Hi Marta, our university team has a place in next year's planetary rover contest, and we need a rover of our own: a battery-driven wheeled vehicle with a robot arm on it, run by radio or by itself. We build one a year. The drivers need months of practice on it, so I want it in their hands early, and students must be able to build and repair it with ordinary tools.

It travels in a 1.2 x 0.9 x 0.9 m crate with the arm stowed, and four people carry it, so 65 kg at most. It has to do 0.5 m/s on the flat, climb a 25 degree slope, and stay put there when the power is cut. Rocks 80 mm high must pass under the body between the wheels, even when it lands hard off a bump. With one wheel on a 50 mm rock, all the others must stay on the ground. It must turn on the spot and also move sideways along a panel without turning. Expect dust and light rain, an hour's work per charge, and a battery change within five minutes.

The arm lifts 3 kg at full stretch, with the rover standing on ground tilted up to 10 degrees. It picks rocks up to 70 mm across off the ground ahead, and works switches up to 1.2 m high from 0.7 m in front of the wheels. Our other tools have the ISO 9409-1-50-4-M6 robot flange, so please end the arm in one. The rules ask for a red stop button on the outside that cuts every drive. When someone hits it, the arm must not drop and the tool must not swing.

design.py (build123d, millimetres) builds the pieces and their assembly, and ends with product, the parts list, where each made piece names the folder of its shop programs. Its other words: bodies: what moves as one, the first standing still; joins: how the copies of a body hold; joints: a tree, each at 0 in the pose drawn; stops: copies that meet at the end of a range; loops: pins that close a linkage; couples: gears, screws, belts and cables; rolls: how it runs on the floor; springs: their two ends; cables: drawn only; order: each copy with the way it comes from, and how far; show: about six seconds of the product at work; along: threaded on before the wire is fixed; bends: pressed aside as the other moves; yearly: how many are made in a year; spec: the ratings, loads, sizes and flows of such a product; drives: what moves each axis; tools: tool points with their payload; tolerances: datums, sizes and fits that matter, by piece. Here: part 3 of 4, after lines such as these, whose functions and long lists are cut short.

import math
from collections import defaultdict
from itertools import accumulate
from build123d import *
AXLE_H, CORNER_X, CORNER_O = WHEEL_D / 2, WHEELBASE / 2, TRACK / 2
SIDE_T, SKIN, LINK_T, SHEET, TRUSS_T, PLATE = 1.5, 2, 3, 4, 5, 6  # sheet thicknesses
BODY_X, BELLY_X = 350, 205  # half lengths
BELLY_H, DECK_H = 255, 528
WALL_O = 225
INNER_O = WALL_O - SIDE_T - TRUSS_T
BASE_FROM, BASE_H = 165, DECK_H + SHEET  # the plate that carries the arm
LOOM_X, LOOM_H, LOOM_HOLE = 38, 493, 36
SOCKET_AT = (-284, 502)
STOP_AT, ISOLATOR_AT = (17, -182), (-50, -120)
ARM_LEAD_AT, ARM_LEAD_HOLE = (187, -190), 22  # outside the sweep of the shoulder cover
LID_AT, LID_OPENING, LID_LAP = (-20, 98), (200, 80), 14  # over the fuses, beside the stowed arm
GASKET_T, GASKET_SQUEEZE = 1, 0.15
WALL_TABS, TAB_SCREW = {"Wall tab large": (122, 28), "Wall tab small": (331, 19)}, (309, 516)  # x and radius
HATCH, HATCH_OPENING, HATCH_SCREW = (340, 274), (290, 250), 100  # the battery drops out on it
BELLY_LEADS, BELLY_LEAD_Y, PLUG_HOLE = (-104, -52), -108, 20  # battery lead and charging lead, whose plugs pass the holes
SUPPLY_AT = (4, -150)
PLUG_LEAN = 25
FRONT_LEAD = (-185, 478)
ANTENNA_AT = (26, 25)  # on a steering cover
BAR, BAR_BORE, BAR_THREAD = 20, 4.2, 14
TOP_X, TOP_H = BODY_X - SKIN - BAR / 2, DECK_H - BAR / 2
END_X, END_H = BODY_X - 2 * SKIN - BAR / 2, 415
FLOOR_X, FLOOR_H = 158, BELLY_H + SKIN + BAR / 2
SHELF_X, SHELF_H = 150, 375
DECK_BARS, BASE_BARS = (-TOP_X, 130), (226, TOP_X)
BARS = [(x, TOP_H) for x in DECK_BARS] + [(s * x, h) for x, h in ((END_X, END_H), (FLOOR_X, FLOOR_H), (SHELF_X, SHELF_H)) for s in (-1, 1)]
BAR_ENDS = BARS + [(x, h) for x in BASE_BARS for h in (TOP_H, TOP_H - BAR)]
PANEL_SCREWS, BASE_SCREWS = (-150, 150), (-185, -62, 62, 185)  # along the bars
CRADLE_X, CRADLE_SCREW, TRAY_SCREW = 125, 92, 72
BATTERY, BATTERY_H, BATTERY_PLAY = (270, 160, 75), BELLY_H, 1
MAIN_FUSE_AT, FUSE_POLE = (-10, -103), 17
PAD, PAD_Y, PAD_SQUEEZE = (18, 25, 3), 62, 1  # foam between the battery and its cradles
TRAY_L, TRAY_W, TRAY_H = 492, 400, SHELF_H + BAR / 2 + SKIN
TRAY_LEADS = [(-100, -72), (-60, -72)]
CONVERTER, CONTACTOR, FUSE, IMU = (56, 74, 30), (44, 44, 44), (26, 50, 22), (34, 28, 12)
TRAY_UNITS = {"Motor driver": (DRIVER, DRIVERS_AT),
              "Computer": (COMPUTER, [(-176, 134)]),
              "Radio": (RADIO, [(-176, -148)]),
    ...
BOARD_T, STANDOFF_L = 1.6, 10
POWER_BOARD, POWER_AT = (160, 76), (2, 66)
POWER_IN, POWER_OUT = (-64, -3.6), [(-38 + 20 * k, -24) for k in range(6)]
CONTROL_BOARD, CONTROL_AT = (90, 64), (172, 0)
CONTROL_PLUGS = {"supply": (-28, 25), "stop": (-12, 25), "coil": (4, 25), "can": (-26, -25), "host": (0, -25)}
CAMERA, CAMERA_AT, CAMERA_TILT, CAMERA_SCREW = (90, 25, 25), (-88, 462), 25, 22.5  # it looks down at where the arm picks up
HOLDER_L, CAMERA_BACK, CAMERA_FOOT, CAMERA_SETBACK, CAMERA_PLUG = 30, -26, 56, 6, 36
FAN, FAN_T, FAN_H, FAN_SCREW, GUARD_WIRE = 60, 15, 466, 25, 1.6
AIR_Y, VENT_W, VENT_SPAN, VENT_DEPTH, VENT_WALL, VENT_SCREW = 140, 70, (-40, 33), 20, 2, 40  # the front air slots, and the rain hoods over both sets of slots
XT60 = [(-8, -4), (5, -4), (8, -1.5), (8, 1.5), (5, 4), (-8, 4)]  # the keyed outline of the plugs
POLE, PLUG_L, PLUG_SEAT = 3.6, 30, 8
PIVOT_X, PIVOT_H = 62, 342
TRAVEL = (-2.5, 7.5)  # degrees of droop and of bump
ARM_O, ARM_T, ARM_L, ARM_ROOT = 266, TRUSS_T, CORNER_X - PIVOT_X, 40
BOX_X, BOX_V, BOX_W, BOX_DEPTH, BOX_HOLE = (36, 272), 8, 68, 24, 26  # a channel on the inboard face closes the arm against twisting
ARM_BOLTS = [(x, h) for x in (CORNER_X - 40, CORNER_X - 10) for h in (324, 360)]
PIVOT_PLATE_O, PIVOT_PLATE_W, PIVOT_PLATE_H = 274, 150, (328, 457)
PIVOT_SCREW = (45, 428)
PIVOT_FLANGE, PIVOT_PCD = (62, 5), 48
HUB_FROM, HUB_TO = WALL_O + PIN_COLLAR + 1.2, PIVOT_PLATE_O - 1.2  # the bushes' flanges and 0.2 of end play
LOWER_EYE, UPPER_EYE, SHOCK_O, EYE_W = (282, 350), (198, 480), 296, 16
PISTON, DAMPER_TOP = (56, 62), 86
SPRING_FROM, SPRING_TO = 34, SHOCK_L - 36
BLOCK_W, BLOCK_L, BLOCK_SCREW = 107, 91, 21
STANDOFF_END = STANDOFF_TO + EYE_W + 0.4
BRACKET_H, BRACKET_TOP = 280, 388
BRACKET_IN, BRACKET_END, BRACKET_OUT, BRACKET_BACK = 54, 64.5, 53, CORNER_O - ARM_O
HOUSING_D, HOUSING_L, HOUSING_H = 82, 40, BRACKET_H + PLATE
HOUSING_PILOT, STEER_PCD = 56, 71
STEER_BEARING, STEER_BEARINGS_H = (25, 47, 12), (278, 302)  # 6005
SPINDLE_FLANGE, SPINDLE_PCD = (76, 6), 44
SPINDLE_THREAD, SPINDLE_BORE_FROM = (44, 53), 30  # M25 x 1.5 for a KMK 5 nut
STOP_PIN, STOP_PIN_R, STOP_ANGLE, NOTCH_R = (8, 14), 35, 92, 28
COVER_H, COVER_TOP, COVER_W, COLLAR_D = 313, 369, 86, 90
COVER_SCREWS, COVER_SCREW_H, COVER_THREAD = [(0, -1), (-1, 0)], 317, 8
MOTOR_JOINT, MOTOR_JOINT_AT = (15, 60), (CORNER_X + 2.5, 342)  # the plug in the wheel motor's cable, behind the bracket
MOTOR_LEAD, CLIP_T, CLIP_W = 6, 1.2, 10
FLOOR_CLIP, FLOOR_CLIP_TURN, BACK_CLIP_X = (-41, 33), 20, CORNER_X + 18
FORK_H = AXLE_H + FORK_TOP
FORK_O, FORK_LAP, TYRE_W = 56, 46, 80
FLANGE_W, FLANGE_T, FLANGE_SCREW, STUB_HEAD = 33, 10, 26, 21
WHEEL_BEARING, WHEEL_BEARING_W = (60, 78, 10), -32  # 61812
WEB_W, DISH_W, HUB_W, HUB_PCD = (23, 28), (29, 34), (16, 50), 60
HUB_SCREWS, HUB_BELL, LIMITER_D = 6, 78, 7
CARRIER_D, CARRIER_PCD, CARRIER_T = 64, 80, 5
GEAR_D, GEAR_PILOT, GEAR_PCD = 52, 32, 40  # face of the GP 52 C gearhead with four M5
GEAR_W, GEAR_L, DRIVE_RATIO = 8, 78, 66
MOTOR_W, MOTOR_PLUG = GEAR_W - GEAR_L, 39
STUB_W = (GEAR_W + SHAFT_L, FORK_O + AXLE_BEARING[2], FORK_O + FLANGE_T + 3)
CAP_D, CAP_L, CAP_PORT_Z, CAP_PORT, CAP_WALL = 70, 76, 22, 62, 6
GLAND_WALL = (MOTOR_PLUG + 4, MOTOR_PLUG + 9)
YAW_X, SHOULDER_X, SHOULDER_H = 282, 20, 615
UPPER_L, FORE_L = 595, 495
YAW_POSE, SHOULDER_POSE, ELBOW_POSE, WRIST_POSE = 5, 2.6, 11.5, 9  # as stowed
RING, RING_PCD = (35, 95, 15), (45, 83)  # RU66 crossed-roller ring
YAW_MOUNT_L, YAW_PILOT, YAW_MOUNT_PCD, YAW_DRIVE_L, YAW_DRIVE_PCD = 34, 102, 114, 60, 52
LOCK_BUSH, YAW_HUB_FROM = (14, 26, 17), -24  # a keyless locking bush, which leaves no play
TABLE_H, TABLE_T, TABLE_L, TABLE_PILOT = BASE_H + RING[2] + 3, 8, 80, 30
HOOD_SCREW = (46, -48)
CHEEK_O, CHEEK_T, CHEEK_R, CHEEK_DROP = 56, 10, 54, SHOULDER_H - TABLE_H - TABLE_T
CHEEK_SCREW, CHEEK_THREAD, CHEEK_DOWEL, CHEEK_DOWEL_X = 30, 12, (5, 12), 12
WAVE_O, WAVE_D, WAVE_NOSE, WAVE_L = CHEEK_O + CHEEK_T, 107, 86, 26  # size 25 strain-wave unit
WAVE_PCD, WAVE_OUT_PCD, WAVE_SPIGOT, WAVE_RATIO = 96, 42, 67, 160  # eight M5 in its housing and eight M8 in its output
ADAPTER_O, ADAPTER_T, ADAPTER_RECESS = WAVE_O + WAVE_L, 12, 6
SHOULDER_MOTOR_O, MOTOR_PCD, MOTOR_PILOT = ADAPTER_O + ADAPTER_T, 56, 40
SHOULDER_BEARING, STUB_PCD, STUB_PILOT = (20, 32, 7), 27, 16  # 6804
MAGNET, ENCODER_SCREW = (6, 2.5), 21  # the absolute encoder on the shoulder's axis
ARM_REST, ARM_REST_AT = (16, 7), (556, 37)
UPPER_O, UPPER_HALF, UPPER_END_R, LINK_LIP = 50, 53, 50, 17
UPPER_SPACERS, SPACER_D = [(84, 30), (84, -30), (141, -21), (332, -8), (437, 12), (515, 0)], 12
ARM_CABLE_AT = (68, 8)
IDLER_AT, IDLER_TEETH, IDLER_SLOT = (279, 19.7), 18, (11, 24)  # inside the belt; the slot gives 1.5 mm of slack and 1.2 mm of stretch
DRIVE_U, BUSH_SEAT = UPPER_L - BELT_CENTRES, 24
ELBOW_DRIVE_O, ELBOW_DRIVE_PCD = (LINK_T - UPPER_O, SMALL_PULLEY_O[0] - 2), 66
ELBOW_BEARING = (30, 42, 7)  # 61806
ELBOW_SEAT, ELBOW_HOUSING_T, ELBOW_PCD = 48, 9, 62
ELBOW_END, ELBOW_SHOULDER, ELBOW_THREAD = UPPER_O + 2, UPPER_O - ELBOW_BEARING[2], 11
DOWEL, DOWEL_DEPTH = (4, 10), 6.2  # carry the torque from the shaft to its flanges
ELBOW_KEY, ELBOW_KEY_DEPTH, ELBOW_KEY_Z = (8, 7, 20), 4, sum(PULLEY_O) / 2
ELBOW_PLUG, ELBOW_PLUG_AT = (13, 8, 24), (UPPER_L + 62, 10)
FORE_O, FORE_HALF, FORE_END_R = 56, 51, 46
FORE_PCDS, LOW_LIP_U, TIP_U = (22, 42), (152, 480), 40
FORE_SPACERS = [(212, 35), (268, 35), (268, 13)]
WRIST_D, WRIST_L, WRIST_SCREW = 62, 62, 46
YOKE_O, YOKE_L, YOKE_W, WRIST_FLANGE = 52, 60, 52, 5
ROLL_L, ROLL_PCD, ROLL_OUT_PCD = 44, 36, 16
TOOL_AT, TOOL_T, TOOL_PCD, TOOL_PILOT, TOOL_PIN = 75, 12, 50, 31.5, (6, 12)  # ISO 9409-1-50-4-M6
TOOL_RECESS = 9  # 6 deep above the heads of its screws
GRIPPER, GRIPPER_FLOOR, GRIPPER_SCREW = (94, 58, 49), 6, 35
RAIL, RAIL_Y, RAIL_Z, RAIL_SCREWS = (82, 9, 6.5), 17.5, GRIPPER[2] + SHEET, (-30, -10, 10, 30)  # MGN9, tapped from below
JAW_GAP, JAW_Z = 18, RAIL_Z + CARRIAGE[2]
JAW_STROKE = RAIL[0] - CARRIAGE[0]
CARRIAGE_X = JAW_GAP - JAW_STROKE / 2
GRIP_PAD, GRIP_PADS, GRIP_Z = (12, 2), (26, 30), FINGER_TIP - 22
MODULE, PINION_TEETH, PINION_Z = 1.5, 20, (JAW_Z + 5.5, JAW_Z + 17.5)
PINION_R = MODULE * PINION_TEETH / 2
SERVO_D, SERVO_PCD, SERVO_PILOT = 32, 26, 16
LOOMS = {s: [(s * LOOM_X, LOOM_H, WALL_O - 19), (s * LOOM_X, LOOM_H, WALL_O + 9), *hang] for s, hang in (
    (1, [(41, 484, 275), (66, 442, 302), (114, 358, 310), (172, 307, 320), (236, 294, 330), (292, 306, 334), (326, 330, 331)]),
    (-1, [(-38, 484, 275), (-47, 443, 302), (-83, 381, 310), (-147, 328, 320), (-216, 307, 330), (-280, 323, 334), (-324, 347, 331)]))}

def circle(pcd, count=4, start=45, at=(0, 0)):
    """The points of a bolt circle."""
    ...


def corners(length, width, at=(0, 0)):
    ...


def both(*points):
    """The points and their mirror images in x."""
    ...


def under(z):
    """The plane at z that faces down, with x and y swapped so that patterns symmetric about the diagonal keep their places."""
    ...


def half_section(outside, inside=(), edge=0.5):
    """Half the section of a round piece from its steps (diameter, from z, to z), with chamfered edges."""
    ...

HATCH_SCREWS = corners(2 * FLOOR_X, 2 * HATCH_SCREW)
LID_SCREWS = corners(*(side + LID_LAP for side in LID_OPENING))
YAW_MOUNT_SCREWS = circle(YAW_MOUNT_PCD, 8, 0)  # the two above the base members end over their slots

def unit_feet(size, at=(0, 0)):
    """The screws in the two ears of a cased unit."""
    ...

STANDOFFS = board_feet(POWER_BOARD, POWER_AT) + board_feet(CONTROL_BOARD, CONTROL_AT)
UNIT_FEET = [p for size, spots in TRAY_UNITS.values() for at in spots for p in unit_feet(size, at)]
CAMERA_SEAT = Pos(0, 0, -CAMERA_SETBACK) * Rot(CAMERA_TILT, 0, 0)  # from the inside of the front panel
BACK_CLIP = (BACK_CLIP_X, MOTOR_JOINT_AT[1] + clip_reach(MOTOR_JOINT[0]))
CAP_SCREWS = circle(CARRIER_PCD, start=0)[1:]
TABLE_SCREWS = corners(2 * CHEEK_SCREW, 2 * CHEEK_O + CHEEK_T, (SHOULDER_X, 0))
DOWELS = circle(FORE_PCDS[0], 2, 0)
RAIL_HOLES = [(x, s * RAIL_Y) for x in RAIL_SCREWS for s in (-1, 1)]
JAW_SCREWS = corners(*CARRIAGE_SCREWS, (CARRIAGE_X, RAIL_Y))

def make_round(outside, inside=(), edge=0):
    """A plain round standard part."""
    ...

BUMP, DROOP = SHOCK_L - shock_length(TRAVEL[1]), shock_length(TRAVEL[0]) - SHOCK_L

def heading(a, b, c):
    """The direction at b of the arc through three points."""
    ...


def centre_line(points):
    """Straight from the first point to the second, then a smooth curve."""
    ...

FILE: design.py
def make_motor_plug():  # plug and socket are drawn as one
    d, length = MOTOR_JOINT
    return make_round([(10, -length / 2, 8 - length / 2), (d, 8 - length / 2, length / 2 - 8), (10, length / 2 - 8, length / 2)], edge=1)


def make_elbow_plug():  # plug and socket are drawn as one
    with BuildPart() as plug:
        Box(*ELBOW_PLUG)
        fillet(plug.edges(), 2.5)
    return plug.part


def make_supply_socket():  # an XT60 socket bonded into an angled snap-in holder, drawn as one
    mouth = Plane(Rot(0, PLUG_LEAN, 0) * Pos(0, 0, -2 * PLUG_SEAT))
    with BuildPart() as socket:
        with BuildSketch(mouth):
            RectangleRounded(22, 14, 2)
        extrude(amount=3 * PLUG_SEAT)
        split(bisect_by=Plane.XY, keep=Keep.BOTTOM)
        with BuildSketch(mouth):
            Polygon(*XT60, align=None)
            offset(amount=-0.03, kind=Kind.INTERSECTION)
        extrude(amount=PLUG_SEAT, mode=Mode.SUBTRACT)
        revolve(half_section([(12, 0, SKIN), (13, SKIN, 8)], edge=0.4), Axis.Z)
    return socket.part


# ---------------------------------------------------------------- assembly
# Screws in tapped metal go in with medium-strength thread locker, and the brass inserts are heat-set; the joins say neither
places, bodies = defaultdict(list), {"frame": []}
order, joins, joints, stops, loops, couples, springs, bends, drives, cables, tyres = ([] for _ in range(11))
FLIP = Rot(180, 0, 0)
SIDES = {"right": Plane.XZ.location, "left": Rot(0, 0, 180) * Plane.XZ.location}


def where(frame, *point):
    return [round(v, 3) for v in (frame * Pos(*point)).position] if point else where(frame, 0, 0, 0)


def toward(frame, *way):
    return [round(v, 6) for v in (frame * Pos(*way)).position - frame.position]


def copies(piece, shape):
    return [spot * shape for spot in places[piece]]


class Bench:
    """The steps in which one group of pieces goes together."""

    def __init__(self, name):
        self.name, self.steps = name, []

    def step(self, names, spot, move):
        """move: the way out of its place in the frame of spot; a number is along z, a list is several moves, a word is how it is made in place."""
        if isinstance(move, str):
            how = {"in_place": move}
        elif isinstance(move, list):
            how = {"path": [toward(spot, *leg) for leg in move]}
        else:
            how = {"from": toward(spot, 0, 0, math.copysign(1, move)), "travel": abs(move)} if move else {}
        self.steps.append({"put": names, **how})

    def unit(self, move, *parts):
        """Several (body, piece, place) that go in as one."""
        names = []
        for body, piece, spot in parts:
            places[piece].append(spot)
            names.append(f"{piece}-{len(places[piece])}")
            bodies.setdefault(body, []).append(names[-1])
        self.step(names, parts[0][2], move)
        return names

    def put(self, body, piece, spot, move=0):
        return self.unit(move, (body, piece, spot))[0]

    def row(self, body, piece, frame, points, move, turn=Location()):
        return self.unit(move, *((body, piece, frame * Pos(*p) * turn) for p in points))

    def screws(self, body, kind, d, length, frame, points=((0, 0),), turn=Location()):
        return self.row(body, f"{kind} screw M{d}x{length}", frame, points, length + 2, turn)

    def bearing(self, name, inner, outer, spot, move):
        return self.unit(move, (inner, f"{name} inner ring", spot), (outer, f"{name} outer ring", spot))

    def take(self, group, spot, move):
        order.append({"group": group.name, "steps": group.steps})
        self.step(["@" + group.name], spot, move)


def join(how, piece, *others):
    joins.extend([other, piece, how] for other in others)


def joint(name, on, moves, frame, way=(0, 0, 1), kind="hinge", **more):
    joints.append({"name": name, "type": kind, "on": on, "moves": moves, "at": where(frame), "axis": toward(frame, *way), **more})


def drive(name, by, rated, peak, speed, brake=False):
    drives.append({"joint": name, "by": by, "rated": rated, "peak": peak, "speed": speed, "brake": brake})


WORLD, rover = Location(), Bench("rover")
ACROSS = Plane.XZ.location


def build_frame():
    """Trusses, cross members with their slot nuts, side panels and pivot pins."""
    rover.put("frame", "Side truss", SIDES["left"] * Pos(0, 0, INNER_O))
    rover.row("frame", "Cross member", ACROSS, BARS, 20)
    rover.row("frame", "Base member", ACROSS, [(x, TOP_H) for x in BASE_BARS], 20)
    rover.screws("frame", "Countersunk", 5, 16, SIDES["left"] * Pos(0, 0, INNER_O + TRUSS_T), [(-x, h) for x, h in BAR_ENDS])
    up = Location()
    slots = [(x, TOP_H, up, PANEL_SCREWS) for x in DECK_BARS] + [(x, TOP_H, up, BASE_SCREWS) for x in BASE_BARS]
    for s in (-1, 1):
        end = Rot(0, 90 * s, 0)
        slots += [(s * TOP_X, TOP_H, end, PANEL_SCREWS), (s * END_X, END_H, end, PANEL_SCREWS), (s * FLOOR_X, FLOOR_H, Rot(0, 180, 0), PANEL_SCREWS + (-HATCH_SCREW, HATCH_SCREW)),
                  (s * SHELF_X, SHELF_H, up, (-TRAY_SCREW, TRAY_SCREW))]
    rover.unit([(0, -2 * INNER_O, 0)], *(("frame", "Slot nut", Pos(x, y, h) * face * Pos(0, 0, BAR / 2)) for x, h, face, ys in slots for y in ys))
    rover.put("frame", "Side truss", SIDES["right"] * Pos(0, 0, INNER_O), 20)
    rover.screws("frame", "Countersunk", 5, 16, SIDES["right"] * Pos(0, 0, INNER_O + TRUSS_T), BAR_ENDS)
    for side in SIDES.values():
        wall, inside, pivots = side * Pos(0, 0, WALL_O), side * Pos(0, 0, INNER_O), both((PIVOT_X, PIVOT_H))
        panel = rover.put("frame", "Side panel", side * Pos(0, 0, WALL_O - SIDE_T), 20)
        rover.screws("frame", "Button", 3, 8, wall, [TAB_SCREW])
        if side is SIDES["right"]:
            join("glue", panel, *(rover.put("frame", piece, wall * Pos(x, DECK_H - SKIN), 10) for piece, (x, _) in WALL_TABS.items()))
        rover.row("frame", "Pivot pin", wall, pivots, 30)
        rover.row("frame", "Washer M10", inside, pivots, 20, FLIP)
        rover.row("frame", "Locknut M10", inside * Pos(0, 0, -2), pivots, 20, FLIP)
        socket = wall * Pos(*SOCKET_AT)
        join("press", *rover.unit(20, ("frame", "Service socket", socket), ("frame", "Dust cap", socket)))  # the ring of the cap's strap grips the socket's neck
        rover.put("frame", "Socket nut", inside * Pos(*SOCKET_AT) * FLIP, 12)


def build_wheel(name, wheel, turned):
    """Rim, tyre, hub and the large bearing."""
    bench, body, bolts = Bench(f"{name} wheel"), f"{name} wheel", circle(HUB_PCD, HUB_SCREWS, 15)
    rim = bench.put(body, "Rim", wheel)
    tyre = bench.put(body, "Tyre", wheel * Rot(0, 180 * turned, 0), 90 if turned else -90)
    bell = Bench(f"{name} hub")
    hub = bell.put(body, "Wheel hub", wheel)
    inner, outer = bell.bearing("Wheel bearing", f"{name} fork", body, wheel * Pos(0, 0, WHEEL_BEARING_W), -25)
    bench.take(bell, wheel, -100)
    bench.row(body, "Compression limiter", wheel * Pos(0, 0, WEB_W[1]), bolts, 15)
    bench.screws(body, "Button", 5, 12, wheel * Pos(0, 0, WEB_W[1] + 1), bolts)
    join("snap", rim, tyre)  # stretched over the rim; the keys carry the torque
    join("press", hub, outer)
    tyres.append([f"{name} wheel", tyre])
    return bench, inner


def build_fork(bench, name, steer, wheel, port, turned):
    """The fork with its wheel and drive; port is the angle at which the motor's lead leaves."""
    fork, hub, rotor = f"{name} fork", f"{name} wheel", f"{name} rotor"
    bench.put(fork, "Fork outer leg", steer * Pos(0, 0, AXLE_H), -20)
    leg = Bench(f"{name} inner leg")
    sheet = leg.put(fork, "Fork inner leg", steer * Pos(0, 0, AXLE_H))
    join("press", sheet, *leg.row(fork, "Clinch nut M5", wheel * Pos(0, 0, SHEET - FORK_O), circle(CARRIER_PCD), 10))
    bench.take(leg, steer, -220)
    bench.screws(fork, "Cap", 5, 14, steer * Pos(0, 0, FORK_H - 2 * SHEET), circle(SPINDLE_PCD), FLIP)
    rim, large_ring = build_wheel(name, wheel, turned)
    bench.take(rim, steer, -200)

    set_, motor = Bench(f"{name} drive"), wheel * Rot(0, 0, port)
    carrier = set_.put(fork, "Motor carrier", wheel)
    _, shaft, stator, bell, *_ = set_.unit(-110, (fork, "Drive gearhead", wheel), (hub, "Drive shaft", wheel), (fork, "Drive stator", wheel), (rotor, "Drive rotor", wheel),
                                           (fork, "Drive encoder", motor), (fork, "Drive brake", motor))
    set_.screws(fork, "Button", 5, 12, wheel * Pos(0, 0, GEAR_W + 4), circle(GEAR_PCD))
    bench.take(set_, wheel, -110)
    back = wheel * Pos(0, 0, -FORK_O - CARRIER_T)
    bench.screws(fork, "Cap", 5, 12, back, circle(CARRIER_PCD), FLIP)
    hood, seat = Bench(f"{name} motor cap"), back * Rot(0, 0, port) * FLIP
    cap, mouth = hood.put(fork, "Motor cap", seat), seat * Plane.YZ.location * Pos(0, CAP_PORT_Z)
    hood.put(fork, "Cable gland", mouth * Pos(0, 0, GLAND_WALL[1]), 30)
    hood.put(fork, "Gland nut", mouth * Pos(0, 0, GLAND_WALL[0]) * FLIP, [(0, 0, 25), (0, 40, 0)])
    join("snap", cap, hood.put(fork, "Motor grommet", mouth * Pos(0, 0, CAP_PORT), 20))
    bench.take(hood, seat, 80)
    bench.screws(fork, "Button", 4, 8, seat * Pos(0, 0, 4), CAP_SCREWS)

    bench.put(hub, "Axle spacer", wheel, 20)
    flange, leg = Bench(f"{name} axle flange"), wheel * Pos(0, 0, FORK_O)
    housing = flange.put(fork, "Axle flange", leg)
    join("press", housing, flange.bearing("Axle bearing", hub, fork, leg, -15)[1])
    bench.take(flange, leg, 15)
    bench.screws(fork, "Cap", 3, 14, leg * Pos(0, 0, FLANGE_T), corners(FLANGE_SCREW, FLANGE_SCREW))
    bench.put(hub, "Stub axle", wheel, 40)
    bench.put(hub, "Spring washer M4", wheel * Pos(0, 0, STUB_W[2]), 10)
    bench.screws(hub, "Button", 4, 40, wheel * Pos(0, 0, STUB_W[2] + 0.5))
    join("glue", carrier, large_ring)  # a slide fit with medium-strength retaining compound, so nothing is pressed through the balls

    axle = Pos(wheel.position)
    joint(hub, fork, hub, axle, (0, 1, 0))
    joint(rotor, fork, rotor, Pos(where(wheel, 0, 0, MOTOR_W - 20)), (0, 1, 0))
    couples.append({"follows": rotor, "drive": hub, "ratio": DRIVE_RATIO, "between": [bell, shaft], "unit": True})
    drive(hub, [stator, bell], 12, 24, 340, True)  # the brake holds 26 N m at the wheel


def floor_clip(side, s):
    return side * Pos(s * (CORNER_X + FLOOR_CLIP[0]), HOUSING_H, CORNER_O - FLOOR_CLIP[1]) * Rot(-90, 0, 0) * Rot(0, 0, 90 - s * (90 - FLOOR_CLIP_TURN))


def motor_plug(side, s):
    """z runs away from the body's middle."""
    return side * Pos(s * MOTOR_JOINT_AT[0], MOTOR_JOINT_AT[1], ARM_O - PLATE - CLIP_T - MOTOR_JOINT[0] / 2) * Rot(0, 90 * s, 0)

def build_corner(name, side, s, loop):
    """A side arm with its steering unit, fork and wheel; s is the way along the side in which it reaches."""
    arm, fork, hand = f"{name} arm", f"{name} fork", "right" if s > 0 else "left"
    pivot, wheel = side * Pos(s * PIVOT_X, PIVOT_H, ARM_O), side * Pos(s * CORNER_X, AXLE_H, CORNER_O)
    steer = side * Pos(s * CORNER_X, 0, CORNER_O) * Rot(-90, 0, 0)
    floor, top = steer * Pos(0, 0, HOUSING_H), steer * Pos(0, 0, HOUSING_H + HOUSING_L)
    inward = Rot(0, 0, 90 - 90 * s)

    corner = Bench(f"{name} corner")
    bracket = corner.put(arm, f"Corner bracket {hand}", steer * Pos(0, 0, BRACKET_H))
    join("weld", bracket, corner.put(arm, "Corner gusset", floor * Plane.YZ.offset(s * (BRACKET_END - PLATE / 2) - PLATE / 2).location, 20 * s))  # TIG fillets
    join("press", bracket, corner.put(arm, "Stop pin", floor * Pos(0, STOP_PIN_R, -STOP_PIN[1]), -16))
    corner.put(arm, "Cable clip", floor_clip(side, s), 15)
    corner.screws(arm, "Button", 4, 8, floor_clip(side, s) * Pos(0, 0, 2))
    holder, back = Bench(f"{name} motor plug"), side * under(ARM_O - PLATE).location * Pos(BACK_CLIP[1], s * BACK_CLIP[0])
    join("clamp", holder.put(arm, "Motor plug", motor_plug(side, s)), holder.put(arm, "Plug clip", back, [(0, s * 30, 0)]))
    corner.take(holder, back, 20)
    corner.screws(arm, "Button", 4, 8, back * Pos(0, 0, 2))
    cartridge = Bench(f"{name} steering housing")
    housing = cartridge.put(arm, "Steering housing", floor * Rot(0, 0, 45 - 45 * s))
    low, high = (steer * Pos(0, 0, h) for h in STEER_BEARINGS_H)
    first = cartridge.bearing("Steering bearing", fork, arm, low, -15)
    cartridge.put(fork, "Steering spacer", low, 40)
    inner, outer = zip(first, cartridge.bearing("Steering bearing", fork, arm, high, 30))
    join("press", housing, *outer)
    corner.take(cartridge, steer, 110)
    join("press", corner.put(fork, "Steering spindle", steer * Pos(0, 0, FORK_H), -60), *inner)
    corner.put(fork, "Spindle nut", steer * Pos(0, 0, FORK_H + SPINDLE_THREAD[0]), 25)
    actuator = corner.unit(90, (arm, "Steering actuator", top * inward), (fork, "Steering output", top))
    corner.screws(arm, "Cap", 4, 50, top * Pos(0, 0, 4), circle(STEER_PCD))
    cover = corner.put(arm, "Steering cover", steer * Pos(0, 0, COVER_H) * inward, 80)
    for x, y in COVER_SCREWS:
        corner.screws(arm, "Button", 3, 10, steer * Plane((s * x * COLLAR_D / 2, y * COLLAR_D / 2, COVER_SCREW_H), z_dir=(s * x, y, 0)).location)
    turned = side is SIDES["left"]
    build_fork(corner, name, steer, wheel, 90 if loop == "short" else 90 + 90 * s, turned)

    beam = Bench(f"{name} side arm")
    sheet = beam.put(arm, f"Side arm {hand}", pivot)
    join("weld", sheet, beam.put(arm, "Side arm box", pivot * Pos(0, BOX_V, -BOX_DEPTH) * inward, -20))  # TIG stitches, in turn on both legs; unbroken round both ends and up the corners
    hub = beam.put(arm, "Pivot hub", pivot, -15)
    beam.screws(arm, "Button", 5, 10, pivot * Pos(0, 0, -PIVOT_FLANGE[1]), circle(PIVOT_PCD), FLIP)
    join("press", sheet, *beam.row(arm, "Clinch nut M6", side * Pos(0, 0, ARM_O + ARM_T), [(s * x, h) for x, h in ARM_BOLTS], 25))
    for o, turn in ((HUB_TO, Location()), (HUB_FROM, FLIP)):
        join("press", hub, beam.put(arm, "Pivot bush", pivot * Pos(0, 0, o - ARM_O) * turn, 15))
    corner.take(beam, side, [(-s * 90, 0, 0)])
    corner.screws(arm, "Cap", 6, 16, side * Pos(0, 0, ARM_O - PLATE), [(s * x, h) for x, h in ARM_BOLTS], FLIP)

    lower, upper = Vector(s * LOWER_EYE[0], LOWER_EYE[1], SHOCK_O), Vector(s * UPPER_EYE[0], UPPER_EYE[1], SHOCK_O)
    shock = side * Plane(lower, x_dir=Vector(0, 0, 1).cross(upper - lower), z_dir=upper - lower).location
    eye, top_eye = side * Pos(lower.X, lower.Y, ARM_O + ARM_T), side * Pos(upper.X, upper.Y, WALL_O)
    strut, rod, tube = Bench(f"{name} shock"), f"{name} shock rod", f"{name} shock body"
    mount = strut.put("frame", "Shock block", top_eye)
    join("press", mount, strut.put("frame", "Insert M5", top_eye * Pos(0, BLOCK_SCREW) * FLIP, 12))
    damper, _, piston, _, bumper, spring = strut.unit(-40, (tube, "Shock body", shock), (tube, "Shock foot", shock), (rod, "Shock rod", shock), (rod, "Shock cap", shock),
                                                      (rod, "Shock bump stop", shock), (tube, "Shock spring", shock))
    strut.put("frame", "Shock sleeve", top_eye, 100)

    def bolt(bench, body, seat, stack, kind, length, behind):
        bench.put(body, "Washer M8", seat * Pos(0, 0, stack), 15)
        bench.screws(body, kind, 8, length, seat * Pos(0, 0, stack + 1.6))
        bench.put(body, "Locknut M8", seat * Pos(0, 0, behind) * FLIP, 30)

    corner.put(arm, "Shock standoff", eye, 40)
    corner.take(strut, side, 100)
    bolt(corner, arm, eye, STANDOFF_END, "Button", 50, -ARM_T)
    rover.take(corner, side, 220)
    rover.screws("frame", "Cap", 5, 14, top_eye * Pos(0, BLOCK_SCREW, INNER_O - WALL_O) * FLIP)
    bolt(rover, "frame", top_eye, BLOCK_L, "Cap", 110, INNER_O - WALL_O)
    join("snap", f"Side truss-{2 - turned}", rover.put("frame", "Loom grommet", side * Pos(s * LOOM_X, LOOM_H, WALL_O), 20))

    joint(f"{name} suspension", "frame", arm, pivot, (0, 0, s), range=list(TRAVEL))
    joint(f"{name} shock eye", "frame", rod, side * Pos(upper))
    joint(f"{name} shock", rod, tube, shock * Pos(0, 0, PISTON[0]), kind="slide", range=[-DROOP, BUMP])
    loops.append({"between": [tube, arm], "at": where(shock), "axis": toward(side, 0, 0, 1)})
    stops.extend({"joint": f"{name} suspension", "at": end, "between": [piston, damper]} for end in TRAVEL)
    bends.append([bumper, damper])
    springs.append({"copy": spring, "from": [tube, where(shock, 0, 0, SPRING_FROM)], "to": [rod, where(shock, 0, 0, SPRING_TO)]})
    joint(f"{name} steering", arm, fork, floor, range=[-90, 90])  # the stop pin meets the spindle just beyond
    drive(f"{name} steering", actuator, 10, 20, 60)
    if not turned:
        join("glue", cover, rover.put(arm, "Antenna", steer * Pos(s * ANTENNA_AT[0], ANTENNA_AT[1], COVER_TOP), 20))


def build_pivot_plate(side):
    rover.put("frame", "Pivot plate", side * Pos(0, 0, WALL_O), 70)
    rover.screws("frame", "Button", 8, 16, side * Pos(0, 0, PIVOT_PLATE_O + SHEET), both((PIVOT_X, PIVOT_H)))
    rover.screws("frame", "Cap", 5, 12, side * Pos(0, 0, INNER_O), both(PIVOT_SCREW), FLIP)


SUPPLY, MAIN_FUSE = Pos(*SUPPLY_AT, BELLY_H), Pos(*MAIN_FUSE_AT, BELLY_H) * Rot(0, 0, 90)
BATTERY_PLUG = SUPPLY * Rot(0, PLUG_LEAN, 0) * Pos(0, 0, -PLUG_SEAT - PLUG_L) * FLIP
CHARGE_PLUG = Pos(BELLY_LEADS[1] - 5, BELLY_LEAD_Y, BELLY_H - 60) * Rot(0, 14, 0)  # on a short lead, clear of the rocks
CAMERA_FRAME = Plane.YZ.offset(BODY_X - SKIN).location * Pos(*CAMERA_AT) * CAMERA_SEAT


def build_battery():
    """The pack, its cradles and the main fuse on their hatch, which goes in from below."""
    bench, top, bottom = Bench("battery hatch"), Pos(0, 0, BELLY_H), Pos(0, 0, BELLY_H - SKIN)
    hatch = bench.put("frame", "Battery hatch", bottom)
    join("press", hatch, *bench.row("frame", "Clinch nut M5", bottom, corners(2 * CRADLE_X, 2 * CRADLE_SCREW), 10, FLIP))
    join("press", hatch, *bench.row("frame", "Clinch nut M3", MAIN_FUSE * Pos(0, 0, -SKIN), unit_feet(FUSE), 10, FLIP))
    join("snap", hatch, *bench.row("frame", "Battery grommet", top, [(x, BELLY_LEAD_Y) for x in BELLY_LEADS], 20))
    bench.put("frame", "Main fuse", MAIN_FUSE, 20)
    bench.screws("frame", "Button", 3, 6, MAIN_FUSE * Pos(0, 0, 2), unit_feet(FUSE))
    pack = bench.put("frame", "Battery", top, 40)
    join("glue", pack, *bench.row("frame", "Battery pad", top * Pos(0, 0, BATTERY[2]), corners(2 * CRADLE_X, 2 * PAD_Y), 10))
    for s in (-1, 1):
        seat = top * Pos(s * CRADLE_X, 0) * Rot(0, 0, 90 - 90 * s)
        bench.put("frame", "Battery cradle", seat, 90)
        bench.screws("frame", "Button", 5, 8, seat * Pos(0, 0, 4), [(0, -CRADLE_SCREW), (0, CRADLE_SCREW)])
    rover.take(bench, WORLD, -100)
    rover.screws("frame", "Button", 5, 10, bottom, HATCH_SCREWS, FLIP)


def build_electrics():
    """Tray, belly, battery, end panels and deck."""
    bench, top, bottom = Bench("tray"), Pos(0, 0, TRAY_H), Pos(0, 0, TRAY_H - SKIN)
    tray = bench.put("frame", "Tray", bottom)
    join("press", tray, *bench.row("frame", "Standoff", bottom, STANDOFFS, -15))
    join("press", tray, *bench.row("frame", "Clinch nut M3", bottom, UNIT_FEET, 10, FLIP))
    join("snap", tray, *bench.row("frame", "Lead grommet", top, TRAY_LEADS, 20))
    for piece, (_, spots) in TRAY_UNITS.items():
        bench.row("frame", piece, top, spots, 50)
    bench.screws("frame", "Button", 3, 6, top * Pos(0, 0, 2), UNIT_FEET)
    for piece, at in (("Power board", POWER_AT), ("Controller board", CONTROL_AT)):
        bench.put("frame", piece, bottom * Pos(*at, STANDOFF_L), 50)
    bench.screws("frame", "Button", 3, 6, bottom * Pos(0, 0, STANDOFF_L + BOARD_T), STANDOFFS)
    rover.take(bench, WORLD, [(0, 0, 46), (-620, 0, 0)])
    rover.row("frame", "Button screw M5x8", top, corners(2 * SHELF_X, 2 * TRAY_SCREW), 160)

    bench = Bench("belly")
    belly = bench.put("frame", "Belly", WORLD)
    join("snap", belly, socket := bench.put("frame", "Supply socket", SUPPLY, -20))
    rover.take(bench, WORLD, -280)
    rover.screws("frame", "Button", 5, 8, Pos(0, 0, BELLY_H), both(*((FLOOR_X, y) for y in PANEL_SCREWS)), FLIP)
    build_battery()
    join("press", socket, rover.put("frame", "Battery plug", BATTERY_PLUG, 20))
    rover.put("frame", "Charge plug", CHARGE_PLUG, -20)
    for s, piece in ((1, "Front panel"), (-1, "Rear panel")):
        bench, inner = Bench(piece), Rot(0, 0, 90 - 90 * s) * Plane.YZ.offset(BODY_X - SKIN).location
        outer, panel = inner * Pos(0, 0, SKIN), bench.put("frame", piece, inner)
        if s > 0:
            eye, camera, feet = inner * Pos(*CAMERA_AT), Bench("camera"), both((CAMERA_FOOT, 0))
            holder = camera.put("frame", "Camera holder", CAMERA_FRAME)
            join("press", holder, *camera.row("frame", "Insert M4", eye, feet, 12))
            camera.put("frame", "Depth camera", CAMERA_FRAME, 40)
            camera.screws("frame", "Button", 3, 8, CAMERA_FRAME * Pos(0, 0, -HOLDER_L), both((CAMERA_SCREW, 0)), FLIP)
            bench.take(camera, eye, -20)
            bench.screws("frame", "Button", 4, 8, eye * Pos(0, 0, SKIN), feet)
            join("snap", panel, bench.put("frame", "Lead grommet", outer * Pos(*FRONT_LEAD), 20))
        else:
            bench.put("frame", "Fan", inner * Pos(0, FAN_H), -20)
            back, feet = inner * Pos(0, FAN_H, -FAN_T) * FLIP, corners(2 * FAN_SCREW, 2 * FAN_SCREW)
            bench.screws("frame", "Button", 4, 8, outer * Pos(0, FAN_H), feet)
            bench.put("frame", "Fan guard", back, 10)
            bench.screws("frame", "Button", 4, 8, back * Pos(0, 0, GUARD_WIRE), feet)
        vent, ears = outer * Pos(AIR_Y if s > 0 else 0, FAN_H), circle(2 * VENT_SCREW, 2, 0)
        join("press", panel, *bench.row("frame", "Clinch nut M3", vent * Pos(0, 0, -SKIN), ears, 10, FLIP))
        hood = bench.put("frame", "Rain hood", vent, 30)  # on a bead of silicone
        bench.screws("frame", "Button", 3, 6, vent * Pos(0, 0, VENT_WALL), ears)
        join("press", hood, bench.put("frame", "Filter mat", vent, [(0, -20, 0)]))
        rover.take(bench, inner, 130)
        rover.screws("frame", "Button", 5, 8, outer, [(y, TOP_H) for y in PANEL_SCREWS])
        rover.screws("frame", "Button", 5, 10, outer, [(y, END_H) for y in PANEL_SCREWS])

    bench, top = Bench("deck"), Pos(0, 0, DECK_H + SKIN)
    deck, lid = bench.put("frame", "Deck", Pos(0, 0, DECK_H)), top * Pos(*LID_AT)
    join("press", deck, *bench.row("frame", "Clinch nut M4", lid * Pos(0, 0, -SKIN), LID_SCREWS, 10, FLIP))
    bench.put("frame", "Lid gasket", lid, 10)
    bench.put("frame", "Fuse lid", lid * Pos(0, 0, GASKET_T - GASKET_SQUEEZE), 10)
    bench.screws("frame", "Button", 4, 8, lid * Pos(0, 0, GASKET_T - GASKET_SQUEEZE + SKIN), LID_SCREWS)
    rests = [where(UPPER, -ARM_REST_AT[0], -UPPER_HALF, s * ARM_REST_AT[1])[:2] for s in (1, -1)]
    join("glue", deck, *bench.row("frame", "Arm rest", top, rests, -10, FLIP))
    bench.unit(60, ("frame", "Stop switch", top * Pos(*STOP_AT)), ("frame", "Stop mushroom", top * Pos(*STOP_AT)))
    bench.put("frame", "Isolator", top * Pos(*ISOLATOR_AT), 60)
    bench.row("frame", "Switch nut", Pos(0, 0, DECK_H), [STOP_AT, ISOLATOR_AT], 50, FLIP)
    rover.take(bench, WORLD, 60)
    rover.screws("frame", "Button", 5, 8, top, [(x, y) for x in DECK_BARS for y in PANEL_SCREWS])


# The frames of the arm have x along the link, y across it and z toward the side that carries the shoulder drive.
YAW = Pos(YAW_X, 0, 0) * Rot(0, 0, YAW_POSE)
SHOULDER = YAW * Pos(SHOULDER_X, 0, SHOULDER_H) * ACROSS
UPPER = SHOULDER * Rot(0, 0, SHOULDER_POSE)
ELBOW = UPPER * Pos(-UPPER_L, 0)
FORE = ELBOW * Rot(0, 0, ELBOW_POSE)
WRIST = FORE * Pos(FORE_L, 0)
HAND = WRIST * Rot(0, 0, 180 - WRIST_POSE)
TOOL = HAND * Plane((TOOL_AT, 0, 0), x_dir=(0, 0, 1), z_dir=(1, 0, 0)).location
BACK = Rot(0, 180, 0)


def on_upper_arm(points):
    return [(-u, v) for u, v in points]


def build_arm_base():
    bench, top, turning = Bench("arm base"), Pos(YAW_X, 0, BASE_H), YAW * Pos(0, 0, BASE_H)
    plate = bench.put("frame", "Arm base plate", Pos(0, 0, DECK_H))
    join("snap", plate, bench.put("frame", "Deck grommet", Pos(*ARM_LEAD_AT, DECK_H) * FLIP, 20))
    set_, face = Bench("yaw drive"), Pos(YAW_X, 0, DECK_H - YAW_MOUNT_L)
    set_.put("frame", "Yaw mount", Pos(YAW_X, 0, DECK_H))
    motor = set_.unit(-40, ("frame", "Yaw gearmotor", face), ("turret", "Yaw shaft", face * Rot(0, 0, YAW_POSE)))
    set_.screws("frame", "Button", 4, 10, face * Pos(0, 0, 4), circle(YAW_DRIVE_PCD, 6, 0))
    bench.take(set_, WORLD, 110)
    bench.screws("frame", "Button", 4, 8, top * Pos(0, 0, SHEET), YAW_MOUNT_SCREWS)
    bench.unit(20, ("frame", "Slewing outer ring", top), ("turret", "Slewing inner ring", turning))
    bench.screws("frame", "Cap", 4, 20, top * Pos(0, 0, RING[2] - 5), circle(RING_PCD[1], 8, 22.5))
    hub = bench.put("turret", "Yaw hub", turning, 55)
    join("clamp", bench.put("turret", "Locking bush", turning * Pos(0, 0, YAW_HUB_FROM), 55), hub, motor[1])
    join("press", hub, bench.put("turret", "Hub plug", Pos(YAW_X, 0, TABLE_H + 4), 10))
    rover.take(bench, WORLD, 170)
    rover.screws("frame", "Button", 5, 10, Pos(0, 0, BASE_H), [(x, y) for x in BASE_BARS for y in BASE_SCREWS])
    join("glue", plate, rover.put("frame", "Deck seal", Pos(BASE_FROM, 0, BASE_H), 10))
    joint("yaw", "frame", "turret", top, range=[-135 - YAW_POSE, 135 - YAW_POSE], after={"shoulder": 60})
    drive("yaw", motor, 25, 45, 20, True)


def dowelled(name, piece, seat):
    """A cheek with the two dowels in its foot."""
    bench = Bench(name)
    cheek = bench.put("turret", piece, seat)
    join("press", cheek, *bench.row("turret", "Cheek dowel", seat * Plane.XZ.offset(CHEEK_DROP - DOWEL_DEPTH).location, both((CHEEK_DOWEL_X, CHEEK_T / 2)), 12))
    return bench, cheek


def build_shoulder(arm):
    """Cheek, strain-wave unit, motor and cover."""
    cheek = SHOULDER * Pos(0, 0, CHEEK_O)
    arm.take(dowelled("drive cheek", "Drive cheek", cheek)[0], cheek, 0)
    _, output, generator = arm.unit(50, ("turret", "Circular spline", SHOULDER), ("upper arm", "Flexspline", UPPER), ("shoulder rotor", "Wave generator", SHOULDER))
    motor = Bench("shoulder motor")
    motor.put("turret", "Motor adapter", SHOULDER * Pos(0, 0, ADAPTER_O))
    stator, rotor, _ = motor.unit(30, ("turret", "Shoulder stator", SHOULDER), ("shoulder rotor", "Shoulder rotor", SHOULDER), ("turret", "Shoulder brake", SHOULDER))
    motor.screws("turret", "Button", 5, 12, SHOULDER * Pos(0, 0, ADAPTER_O + ADAPTER_RECESS), circle(MOTOR_PCD), FLIP)
    arm.take(motor, SHOULDER, 30)
    arm.screws("turret", "Cap", 5, 45, cheek, circle(WAVE_PCD, 8, 22.5), FLIP)
    hood = Bench("shoulder cover")
    cover = hood.put("turret", "Shoulder cover", SHOULDER)
    join("press", cover, *hood.row("turret", "Insert M4", SHOULDER * Pos(0, 0, WAVE_O), both(HOOD_SCREW), 12, FLIP))
    arm.take(hood, SHOULDER, 100)
    arm.screws("turret", "Button", 4, 16, cheek, both(HOOD_SCREW), FLIP)
    joint("shoulder", "turret", "upper arm", SHOULDER * Pos(0, 0, CHEEK_O), (0, 0, -1), range=[0, 194])
    stops.append({"joint": "shoulder", "at": 0, "between": ["Upper arm drive plate-1", "Arm rest-1"]})
    joint("shoulder rotor", "turret", "shoulder rotor", SHOULDER * Pos(0, 0, SHOULDER_MOTOR_O + 20), (0, 0, -1))
    couples.append({"follows": "shoulder rotor", "drive": "shoulder", "ratio": -WAVE_RATIO, "between": [generator, output], "unit": True})
    drive("shoulder", [stator, rotor], 87, 150, 15, True)  # the peak is the current limit of its driver


def build_upper_arm(arm):
    """Two plates with the elbow's actuator, belt and shaft between them."""
    link, axle = "upper arm", UPPER * Pos(-DRIVE_U, 0)

    def plate(piece, face):
        bench, seat = Bench(piece), Pos(ELBOW.position) * Pos(toward(face, 0, 0, -UPPER_O)) * Location((0, 0, 0), face.orientation) * FLIP
        sheet = bench.put(link, piece, face)
        housing = bench.put(link, "Elbow bearing housing", seat, -20)
        bench.screws(link, "Button", 4, 8, seat, circle(ELBOW_PCD))
        join("press", housing, bench.bearing("Elbow bearing", "forearm", link, seat * Pos(0, 0, -ELBOW_BEARING[2]), 15)[1])
        return bench, sheet

    near, far = UPPER * Pos(0, 0, UPPER_O), UPPER * Pos(0, 0, -UPPER_O)
    bench, sheet = plate("Upper arm drive plate", near * BACK)
    join("press", sheet, bench.put(link, "Pulley bush", near * Pos(-DRIVE_U, 0), -25))
    join("snap", sheet, bench.put(link, "Arm grommet", near * Pos(*on_upper_arm([ARM_CABLE_AT])[0]), 20))
    bench.row(link, "Upper arm spacer", UPPER, on_upper_arm(UPPER_SPACERS), -30)
    bench.screws(link, "Button", 5, 12, near, on_upper_arm(UPPER_SPACERS))
    arm.take(bench, UPPER, -130)
    arm.screws(link, "Button", 8, 12, near * Pos(0, 0, -LINK_T), circle(WAVE_OUT_PCD, 8, 22.5), FLIP)

    shaft = Bench("elbow shaft")
    spindle = shaft.put("forearm", "Elbow shaft", FORE)
    for end in (FORE, FORE * BACK):
        join("press", spindle, *shaft.row("forearm", "Elbow dowel", end * Pos(0, 0, ELBOW_END - DOWEL_DEPTH), DOWELS, 10))
    shaft.put("forearm", "Elbow key", FORE * Plane((ELBOW_BEARING[0] / 2 - ELBOW_KEY_DEPTH, 0, ELBOW_KEY_Z), x_dir=(0, 0, 1), z_dir=(1, 0, 0)).location, 15)
    large = shaft.put("forearm", "Large pulley", FORE, 45)
    shaft.put("forearm", "Elbow ring", FORE, 20)

    bench, _ = plate("Upper arm bearing plate", far)
    actuator = bench.unit(30, (link, "Elbow actuator", axle), ("elbow pulley", "Elbow output", axle))
    bench.screws(link, "Button", 4, 10, far * Pos(-DRIVE_U, 0), circle(ELBOW_DRIVE_PCD, 6, 0), FLIP)
    small = bench.put("elbow pulley", "Small pulley", axle, 40)
    bench.take(shaft, FORE, 30)
    belt = bench.put(link, "Elbow belt", axle, "wound")  # an endless belt, laid into the large pulley and slid over the small one, which has no flanges
    stub = bench.put(link, "Shoulder stub", far * BACK, 15)
    join("glue", stub, bench.put(link, "Encoder magnet", UPPER * BACK * Pos(0, 0, CHEEK_O + SHOULDER_BEARING[2] + 1 - MAGNET[1]), 10))
    bench.screws(link, "Button", 4, 8, far * Pos(0, 0, LINK_T), circle(STUB_PCD + 4))
    arm.take(bench, UPPER, -120)
    arm.screws(link, "Button", 5, 12, far, on_upper_arm(UPPER_SPACERS), FLIP)
    idler = UPPER * Pos(-IDLER_AT[0], IDLER_AT[1])
    _, roller = arm.unit([(0, IDLER_SLOT[0] - IDLER_AT[1], 0), (0, 0, -36), (0, -110, 0)], (link, "Idler sleeve", idler), ("idler", "Idler roller", idler))
    arm.row(link, "Washer M6", near, on_upper_arm([IDLER_AT]), 10)
    arm.screws(link, "Button", 6, 16, near * Pos(0, 0, 1.6), on_upper_arm([IDLER_AT]))

    seat, table = SHOULDER * BACK * Pos(0, 0, CHEEK_O), YAW * Pos(0, 0, TABLE_H)
    bench, cheek = dowelled("bearing cheek", "Bearing cheek", seat)
    join("press", cheek, bench.bearing("Shoulder bearing", link, "turret", seat, -15)[1])
    bench.put("turret", "Shoulder encoder", seat * Pos(0, 0, CHEEK_T), 15)
    bench.screws("turret", "Button", 3, 8, seat * Pos(0, 0, CHEEK_T + 2), both((ENCODER_SCREW, 0)))
    arm.take(bench, seat, 20)
    arm.put("turret", "Turntable", table, -30)
    arm.screws("turret", "Cap", 5, 18, table, TABLE_SCREWS, FLIP)

    joint("elbow", link, "forearm", ELBOW, range=[10 - ELBOW_POSE, 170 - ELBOW_POSE])
    joint("elbow pulley", link, "elbow pulley", axle * Pos(0, 0, ELBOW_KEY_Z))
    joint("idler", link, "idler", idler * Pos(0, 0, ELBOW_KEY_Z))
    couples.append({"follows": "elbow pulley", "drive": "elbow", "between": [small, large], "belt": belt})
    couples.append({"follows": "idler", "drive": "elbow", "between": [roller, large], "belt": belt})
    drive("elbow", actuator, 38, 50, 20, True)  # the peak is what the belt's teeth bear


def build_gripper(bench):
    """Tool flange, gripper body, a deck with the servo and two guides, and two jaws with racks."""
    flange = bench.put("hand", "Tool flange", TOOL, 15)
    bench.screws("hand", "Cap", 3, 10, TOOL * Pos(0, 0, -TOOL_RECESS), circle(ROLL_OUT_PCD))
    join("press", flange, bench.put("hand", "Tool pin", TOOL * Pos(TOOL_PCD / 2, 0, -DOWEL_DEPTH), 15))
    shell, seat, top = Bench("gripper body"), TOOL * Pos(0, 0, GRIPPER[2]), TOOL * Pos(0, 0, RAIL_Z)
    body = shell.put("hand", "Gripper body", TOOL)
    join("press", body, *shell.row("hand", "Insert M4", seat, both((GRIPPER_SCREW, 0)), 25))
    bench.take(shell, TOOL, 15)
    bench.row("hand", "Washer M6", TOOL * Pos(0, 0, GRIPPER_FLOOR), circle(TOOL_PCD), 70)
    bench.row("hand", "Button screw M6x16", TOOL * Pos(0, 0, GRIPPER_FLOOR + 1.6), circle(TOOL_PCD), 85)
    deck, slides = Bench("gripper deck"), {"jaw 1": TOOL, "jaw 2": TOOL * Rot(0, 0, 180)}
    deck.put("hand", "Gripper deck", seat)
    servo = deck.unit(-40, ("hand", "Gripper servo", seat), ("pinion", "Servo output", TOOL * Rot(0, 0, 90)))
    deck.screws("hand", "Button", 3, 8, top, circle(SERVO_PCD))
    carriages = [deck.unit(15, ("hand", "Guide rail", spot * Pos(0, RAIL_Y, RAIL_Z)), (name, "Guide carriage", spot * Pos(CARRIAGE_X, RAIL_Y, RAIL_Z)))[1] for name, spot in slides.items()]
    deck.screws("hand", "Button", 4, 8, seat, RAIL_HOLES, FLIP)
    bench.take(deck, TOOL, 60)
    bench.screws("hand", "Button", 4, 10, top, both((GRIPPER_SCREW, 0)))
    jaws = []
    for name, spot in slides.items():
        finger = Bench(name)
        jaws.append(finger.put(name, "Jaw", spot))
        join("glue", jaws[-1], *finger.row(name, "Grip pad", spot * Plane.YZ.offset(JAW_GAP + GRIP_PAD[1]).location, corners(*GRIP_PADS, (0, GRIP_Z)), -10))
        bench.take(finger, spot, [(0, 0, 2), (0, 70, 0)])
        bench.row(name, "Button screw M3x6", spot * Pos(0, 0, JAW_Z + 3), JAW_SCREWS, 40)
    pinion = bench.put("pinion", "Pinion", TOOL * Rot(0, 0, 90), 70)
    bench.put("pinion", "Washer M3", TOOL * Pos(0, 0, PINION_Z[1]), 60)
    bench.screws("pinion", "Button", 3, 8, TOOL * Pos(0, 0, PINION_Z[1] + 1))
    feed, ends = math.radians(PINION_R), [-JAW_GAP, JAW_STROKE - JAW_GAP]
    joint("gripper", "hand", "pinion", TOOL * Pos(0, 0, PINION_Z[0]), (0, 0, -1), range=[end / feed for end in ends])
    for (name, spot), jaw, carriage in zip(slides.items(), jaws, carriages):
        joint(name, "hand", name, spot * Pos(CARRIAGE_X, RAIL_Y, RAIL_Z + RAIL[2]), (1, 0, 0), "slide", range=ends)
        couples.append({"follows": name, "drive": "gripper", "ratio": feed, "between": [jaw, pinion]})
        stops.extend({"joint": name, "at": end, "between": [carriage, body]} for end in ends)
    drive("gripper", servo, 2, 3, 200, True)  # the peak is its current limit; a jaw presses with about 65 N, and the pads' spring keeps that on the brake


def build_forearm(arm):
    """Two plates on the elbow flanges, with the wrist and the gripper between them."""
    link, outside = "forearm", FORE_O + LINK_T
    bench, motor = Bench("forearm"), WRIST * Pos(0, 0, outside)
    bench.put(link, "Forearm drive plate", FORE * Pos(0, 0, FORE_O))
    pitch = bench.unit(25, (link, "Wrist actuator", motor), ("wrist", "Wrist output", HAND * Pos(0, 0, outside)))
    bench.screws(link, "Button", 4, 10, WRIST * Pos(0, 0, FORE_O), corners(WRIST_SCREW, WRIST_SCREW), FLIP)
    hand, face = Bench("hand"), TOOL * Pos(0, 0, YOKE_L - SHEET - TOOL_AT)
    hand.put("wrist", "Wrist yoke", HAND)
    roll = hand.unit(-110, ("wrist", "Roll actuator", face), ("hand", "Roll output", face))
    hand.screws("wrist", "Button", 3, 10, face * Pos(0, 0, SHEET), circle(ROLL_PCD))
    build_gripper(hand)
    bench.take(hand, HAND, -20)
    bench.screws("wrist", "Button", 4, 10, HAND * Pos(0, 0, YOKE_O - SHEET), circle(STUB_PCD), FLIP)
    stub = bench.put("wrist", "Wrist stub", HAND * FLIP * Pos(0, 0, YOKE_O - SHEET), [(0, 0, -20.5), (-70, 0, 0)])
    bench.screws("wrist", "Button", 4, 8, HAND * FLIP * Pos(0, 0, YOKE_O), circle(STUB_PCD))
    bench.row(link, "Forearm spacer", FORE, FORE_SPACERS, -20)
    bench.screws(link, "Countersunk", 3, 10, FORE * Pos(0, 0, outside), FORE_SPACERS)

    far, seat = Bench("forearm bearing plate"), WRIST * BACK * Pos(0, 0, outside)
    far.put(link, "Forearm bearing plate", FORE * BACK * Pos(0, 0, FORE_O))
    flange = Bench("wrist flange")
    housing = flange.put(link, "Axle flange", seat)
    inner, outer = flange.bearing("Axle bearing", "wrist", link, seat, -15)
    join("press", housing, outer)
    join("press", stub, inner)
    far.take(flange, seat, 20)
    far.screws(link, "Cap", 3, 14, seat * Pos(0, 0, FLANGE_T), corners(FLANGE_SCREW, FLANGE_SCREW))

    for side, plate, move in ((FORE, bench, 160), (FORE * BACK, far, 40)):
        arm.put(link, "Elbow flange", side * Pos(0, 0, UPPER_O), 15)
        arm.take(plate, side, move)
        arm.screws(link, "Button", 4, 16, side * Pos(0, 0, outside), circle(FORE_PCDS[0]))
        arm.screws(link, "Button", 4, 8, side * Pos(0, 0, outside), circle(FORE_PCDS[1], start=0))
    arm.screws(link, "Countersunk", 3, 10, FORE * Pos(0, 0, -outside), FORE_SPACERS, FLIP)

    joint("wrist pitch", link, "wrist", WRIST, range=[0, 270 + WRIST_POSE], after={"elbow": 90})
    joint("wrist roll", "wrist", "hand", TOOL * Pos(0, 0, -TOOL_T), range=[-180, 180], after={"elbow": 90, "wrist pitch": 180})
    drive("wrist pitch", pitch, 8, 16, 45, True)
    drive("wrist roll", roll, 3, 6, 60, True)


CORNERS = {"front right": ("right", 1, "short"), "rear right": ("right", -1, "long"), "rear left": ("left", 1, "short"), "front left": ("left", -1, "short")}


def build_rover():
    build_frame()
    for name, (side, s, loop) in CORNERS.items():
        build_corner(name, SIDES[side], s, loop)
    for side in SIDES.values():
        build_pivot_plate(side)
    build_electrics()
    build_arm_base()
    arm = Bench("arm")
    build_shoulder(arm)
    build_upper_arm(arm)
    build_forearm(arm)
    rover.take(arm, WORLD, 40)
    rover.screws("turret", "Cap", 4, 20, YAW * Pos(0, 0, TABLE_H + TABLE_T), circle(RING_PCD[0], 8, 22.5))


# ---------------------------------------------------------------- wiring
RED, DARK, PALE, GREY = "#b3202c rubber", "black rubber", "#d9b8c8 rubber", "#8d99ab rubber"
BOARD_TOP = TRAY_H - SKIN + STANDOFF_L + BOARD_T


def hung(body, frame, *points):
    """Points of a free run: (x, y, z), or with the direction there, (x, y, z, dx, dy, dz)."""
    return [(body, Vector(where(frame, *p[:3])), Vector(toward(frame, *p[3:])) if p[3:] else None) for p in points]


def laid(body, frame, radius, *corners_):
    """Points of straight runs with round corners."""
    points = [Vector(where(frame, *p)) for p in corners_]
    ways = [(b - a).normalized() for a, b in zip(points, points[1:])]
    run = [(body, points[0], ways[0])]
    for corner, a, b in zip(points[1:], ways, ways[1:]):
        back = radius * math.tan(math.radians(a.get_angle(b)) / 2)
        run += [(body, corner - a * back, a), (body, corner + b * back, b)]
    return run + [(body, points[-1], ways[-1])]


def wrapped(body, frame, points, offset=(0, 0), span=(0, 1), count=9):
    """Points inside a spiral wrap, beside its centre line."""
    path, side, run = centre_line(points), Vector(1, 0, 0), []
    for k in range(count * 4 + 1):
        t = span[0] + (span[1] - span[0]) * k / count / 4
        way = path % t
        side = (side - way * side.dot(way)).normalized() if any(offset) else side
        if k % 4 == 0:
            run += hung(body, frame, (*(path @ t + side * offset[0] + way.cross(side) * offset[1]), *way))
    return run


def backward(run):
    return [(body, at, way and -way) for body, at, way in reversed(run)]


def cable(d, finish, *runs):
    points, through = [p for run in runs for p in run], []
    for k, (body, at, way) in enumerate(points):
        way = way or heading(points[k - 1][1], at, points[k + 1][1])
        through.append([body, [round(v, 2) for v in at], [round(v, 3) for v in way.normalized()]])
    cables.append({"d": d, "finish": finish, "through": through})


def socket(piece, along, edge, k=0):
    """A socket in the row on a unit's +y or -y edge."""
    (_, width, high), spots = TRAY_UNITS[piece]
    return spots[k][0] + along, spots[k][1] + edge * (width / 2 - 8), TRAY_H + high


def pad(board, at):
    return board[0] + at[0], board[1] + at[1], BOARD_TOP


def arch(d, start, high, *rest):
    """Up or down from start to that height, along it by the points (x, y), and on by the points (x, y, z)."""
    return laid("frame", WORLD, 4 * d, start, (*start[:2], high), *((*p, high) if len(p) == 2 else p for p in rest))


def jumper(d, finish, start, end, high, *via):
    cable(d, finish, arch(d, start, high, *via, end[:2], end))


def wire_supply():
    """Battery, main fuse, plug, isolator, contactor, power board and converter."""
    terminal, edge, y = BATTERY_H + BATTERY[2] + 3, 2 - BATTERY[1] / 2, BELLY_LEAD_Y
    fuse_in, fuse_out = (where(MAIN_FUSE, 0, s * FUSE_POLE, FUSE[2]) for s in (-1, 1))
    cable(4, RED, laid("frame", WORLD, 16, (fuse_in[0], edge, terminal), (*fuse_in[:2], terminal), fuse_in))
    across = SUPPLY_AT[1] - y
    for finish, s in ((RED, -1), (DARK, 1)):
        for x, plug, way in ((BELLY_LEADS[0], BATTERY_PLUG, [(-11, -7, -32), (-1, across / 2, -59), (39, across - 4, -71), (73, across - 7, -57)]), (BELLY_LEADS[1], CHARGE_PLUG, [(0, 0, -34)])):
            hole = (x + 2.2 * s, y, BELLY_H + 5)
            fused = finish == RED and plug is BATTERY_PLUG
            inside = arch(4, fuse_out, BELLY_H + 46, (BELLY_LEADS[1], y + 12), hole[:2], hole) if fused else laid("frame", WORLD, 16, (hole[0], edge, terminal), (*hole[:2], terminal), hole)
            loop = [(dx, dy - 2.2 * s, dz) if len(way) > 1 else (dx + 2.2 * s, dy, dz) for dx, dy, dz in way]
            cable(4, finish, inside, hung("frame", Pos(x, y, BELLY_H), (2.2 * s, 0, -4, 0, 0, -1), *loop), hung("frame", plug, (s * POLE, 0, -5, 0, 0, -1)))
    rover.row("frame", "Lead tie", Pos(0, y, BELLY_H + 1.5), [(x, 0) for x in BELLY_LEADS], "tied")
    minus, plus = pad(POWER_AT, POWER_IN), pad(POWER_AT, (POWER_IN[0], -POWER_IN[1]))
    poles = [(ISOLATOR_AT[0] + dx, ISOLATOR_AT[1], DECK_H + SKIN - 40) for dx in (-5, 5)]
    for finish, s, lead, high, end in ((RED, -1, TRAY_LEADS[0], 456, poles[0]), (DARK, 1, TRAY_LEADS[1], 430, minus)):
        cable(4.5, finish, arch(4.5, where(SUPPLY, s * POLE, 0, 8), TRAY_H - 19, lead, (*lead, high), (*end[:2], high), end))
    jumper(4.5, RED, poles[1], socket("Contactor", 8, -1), 464)
    jumper(4.5, RED, socket("Contactor", 8, 1), plus, 452)
    jumper(3, RED, socket("Contactor", -8, -1), socket("Logic fuse", 0, -1), 446)
    jumper(3, RED, socket("Logic fuse", 0, 1), socket("Converter", 8, -1), 428)
    jumper(3, DARK, minus, socket("Converter", -8, -1), 458, (-120, -24))

def wire_tray():
    """The fused branches, the 12 V users, the stop circuit and the data leads."""
    def driver(k, along):
        return socket("Motor driver", along, 1 if k < 3 else -1, k)

    def control(plug):
        return pad(CONTROL_AT, CONTROL_PLUGS[plug])

    for branch, k in enumerate((1, 4, 3, 0, 2)):
        jumper(5, GREY, pad(POWER_AT, POWER_OUT[branch]), driver(k, 0), 440)

    def to_yaw(d, finish, start, high, along):
        port = (YAW_X + along, 44, DECK_H - YAW_MOUNT_L - YAW_DRIVE_L + 14)
        cable(d, finish, arch(d, start, high, (232, 96 + along), (port[0], 96 + along, port[2]), port))

    to_yaw(4, GREY, driver(2, 10), 448, 0)
    to_yaw(3, PALE, control("can"), 432, -8)
    to_yaw(3, PALE, driver(3, 22), 432, 8)
    for (a, out), (b, into) in (((3, -22), (4, 22)), ((4, -22), (1, -22)), ((1, 22), (0, -22)), ((0, 22), (2, -22))):
        jumper(3, PALE, driver(a, out), driver(b, into), 432 + 38 * (a == 4))
    for along, end, high in ((-20, socket("Computer", -40, -1), 436), (-7, socket("Radio", -40, 1), 440), (20, control("supply"), 446)):
        jumper(3, RED, socket("Converter", along, 1), end, high)
    cable(2.5, RED, arch(2.5, socket("Converter", 7, 1), FAN_H - 14, (-290, 27), (FAN_T + SKIN - BODY_X, 27)))
    jumper(3, RED, control("stop"), (*STOP_AT, DECK_H + SKIN - 46), 456)
    jumper(3, RED, control("coil"), socket("Contactor", -8, 1), 462)
    jumper(4, DARK, socket("Computer", 42, -1), control("host"), 476)
    jumper(3, DARK, socket("Computer", 30, -1), socket("Inertial unit", 0, 1), 484)
    jumper(4, GREY, socket("Computer", -10, -1), socket("Radio", 20, 1), 470)
    cable(4, DARK, arch(4, socket("Computer", 18, -1), 481, (-140, 30), (180, -52)), hung("frame", CAMERA_FRAME, (CAMERA_PLUG, -22, -90), (CAMERA_PLUG, 0, -HOLDER_L - 4, 0, 0, 1), (CAMERA_PLUG, 0, CAMERA_BACK, 0, 0, 1)))
    for side, along, edge in ((SIDES["right"], -25, -1), (SIDES["left"], 20, 1)):
        start, end = socket("Computer", along, edge), where(side, *SOCKET_AT, WALL_O - 16)
        cable(4, GREY, arch(4, start, 474, (end[0], start[1] - 30 * (edge > 0)), (end[0], edge * (WALL_O - 50), end[2]), end))
    cable(3, DARK, arch(3, socket("Radio", 40, 1), FRONT_LEAD[1], (-110, -80), (190, -80), (290, FRONT_LEAD[0]), (BODY_X + 4, FRONT_LEAD[0])),
          hung("frame", WORLD, (376, -180, 470), (388, -170, 440), (384, -172, 402)),
          hung("front right arm", WORLD, (400, -205, 378), (414, -245, 394), (418, -274, 392), (*antenna_foot(1), 0, -1, -1)))
    loom = wrapped("frame", SIDES["right"], LOOMS[-1], (-7, 3), (0.01, 0.97))
    x, _, z = loom[0][1]
    cable(3, DARK, arch(3, socket("Radio", 30, 1), z, (x, -150), (x, 24 - INNER_O)), loom,
          hung("rear right arm", WORLD, (-336, -322, 369), (-362, -310, 376), (-392, -302, 373), (*antenna_foot(-1), -1, 0, 0)))


def antenna_foot(s):
    return s * (CORNER_X + ANTENNA_AT[0]), ANTENNA_AT[1] - CORNER_O, COVER_TOP + 5


# The wheel motor's cable from the loom's end down to the floor clip, and from there under the side arm to its plug, as (x, h, o)
MOTOR_DROP = {1: [(338, 317, 327), (344, 311, 325), (348, 301, 319)], -1: [(332, 336, 330), (340, 327, 331), (345, 306, 326)]}
MOTOR_RISE = [(335, 291, 278), (335, 319, 238), (338, 327, 239)]
# The slack that lets a fork steer, behind the side arm, as (x, h, o)
STEERING_SLACK = {"short": [(447, 346, 244), (463, 343, 218), (468, 321, 201), (470, 293, 207), (468, 271, 231)], "long": [(447, 332, 242), (441, 305, 226), (402, 290, 228), (364, 277, 239)]}
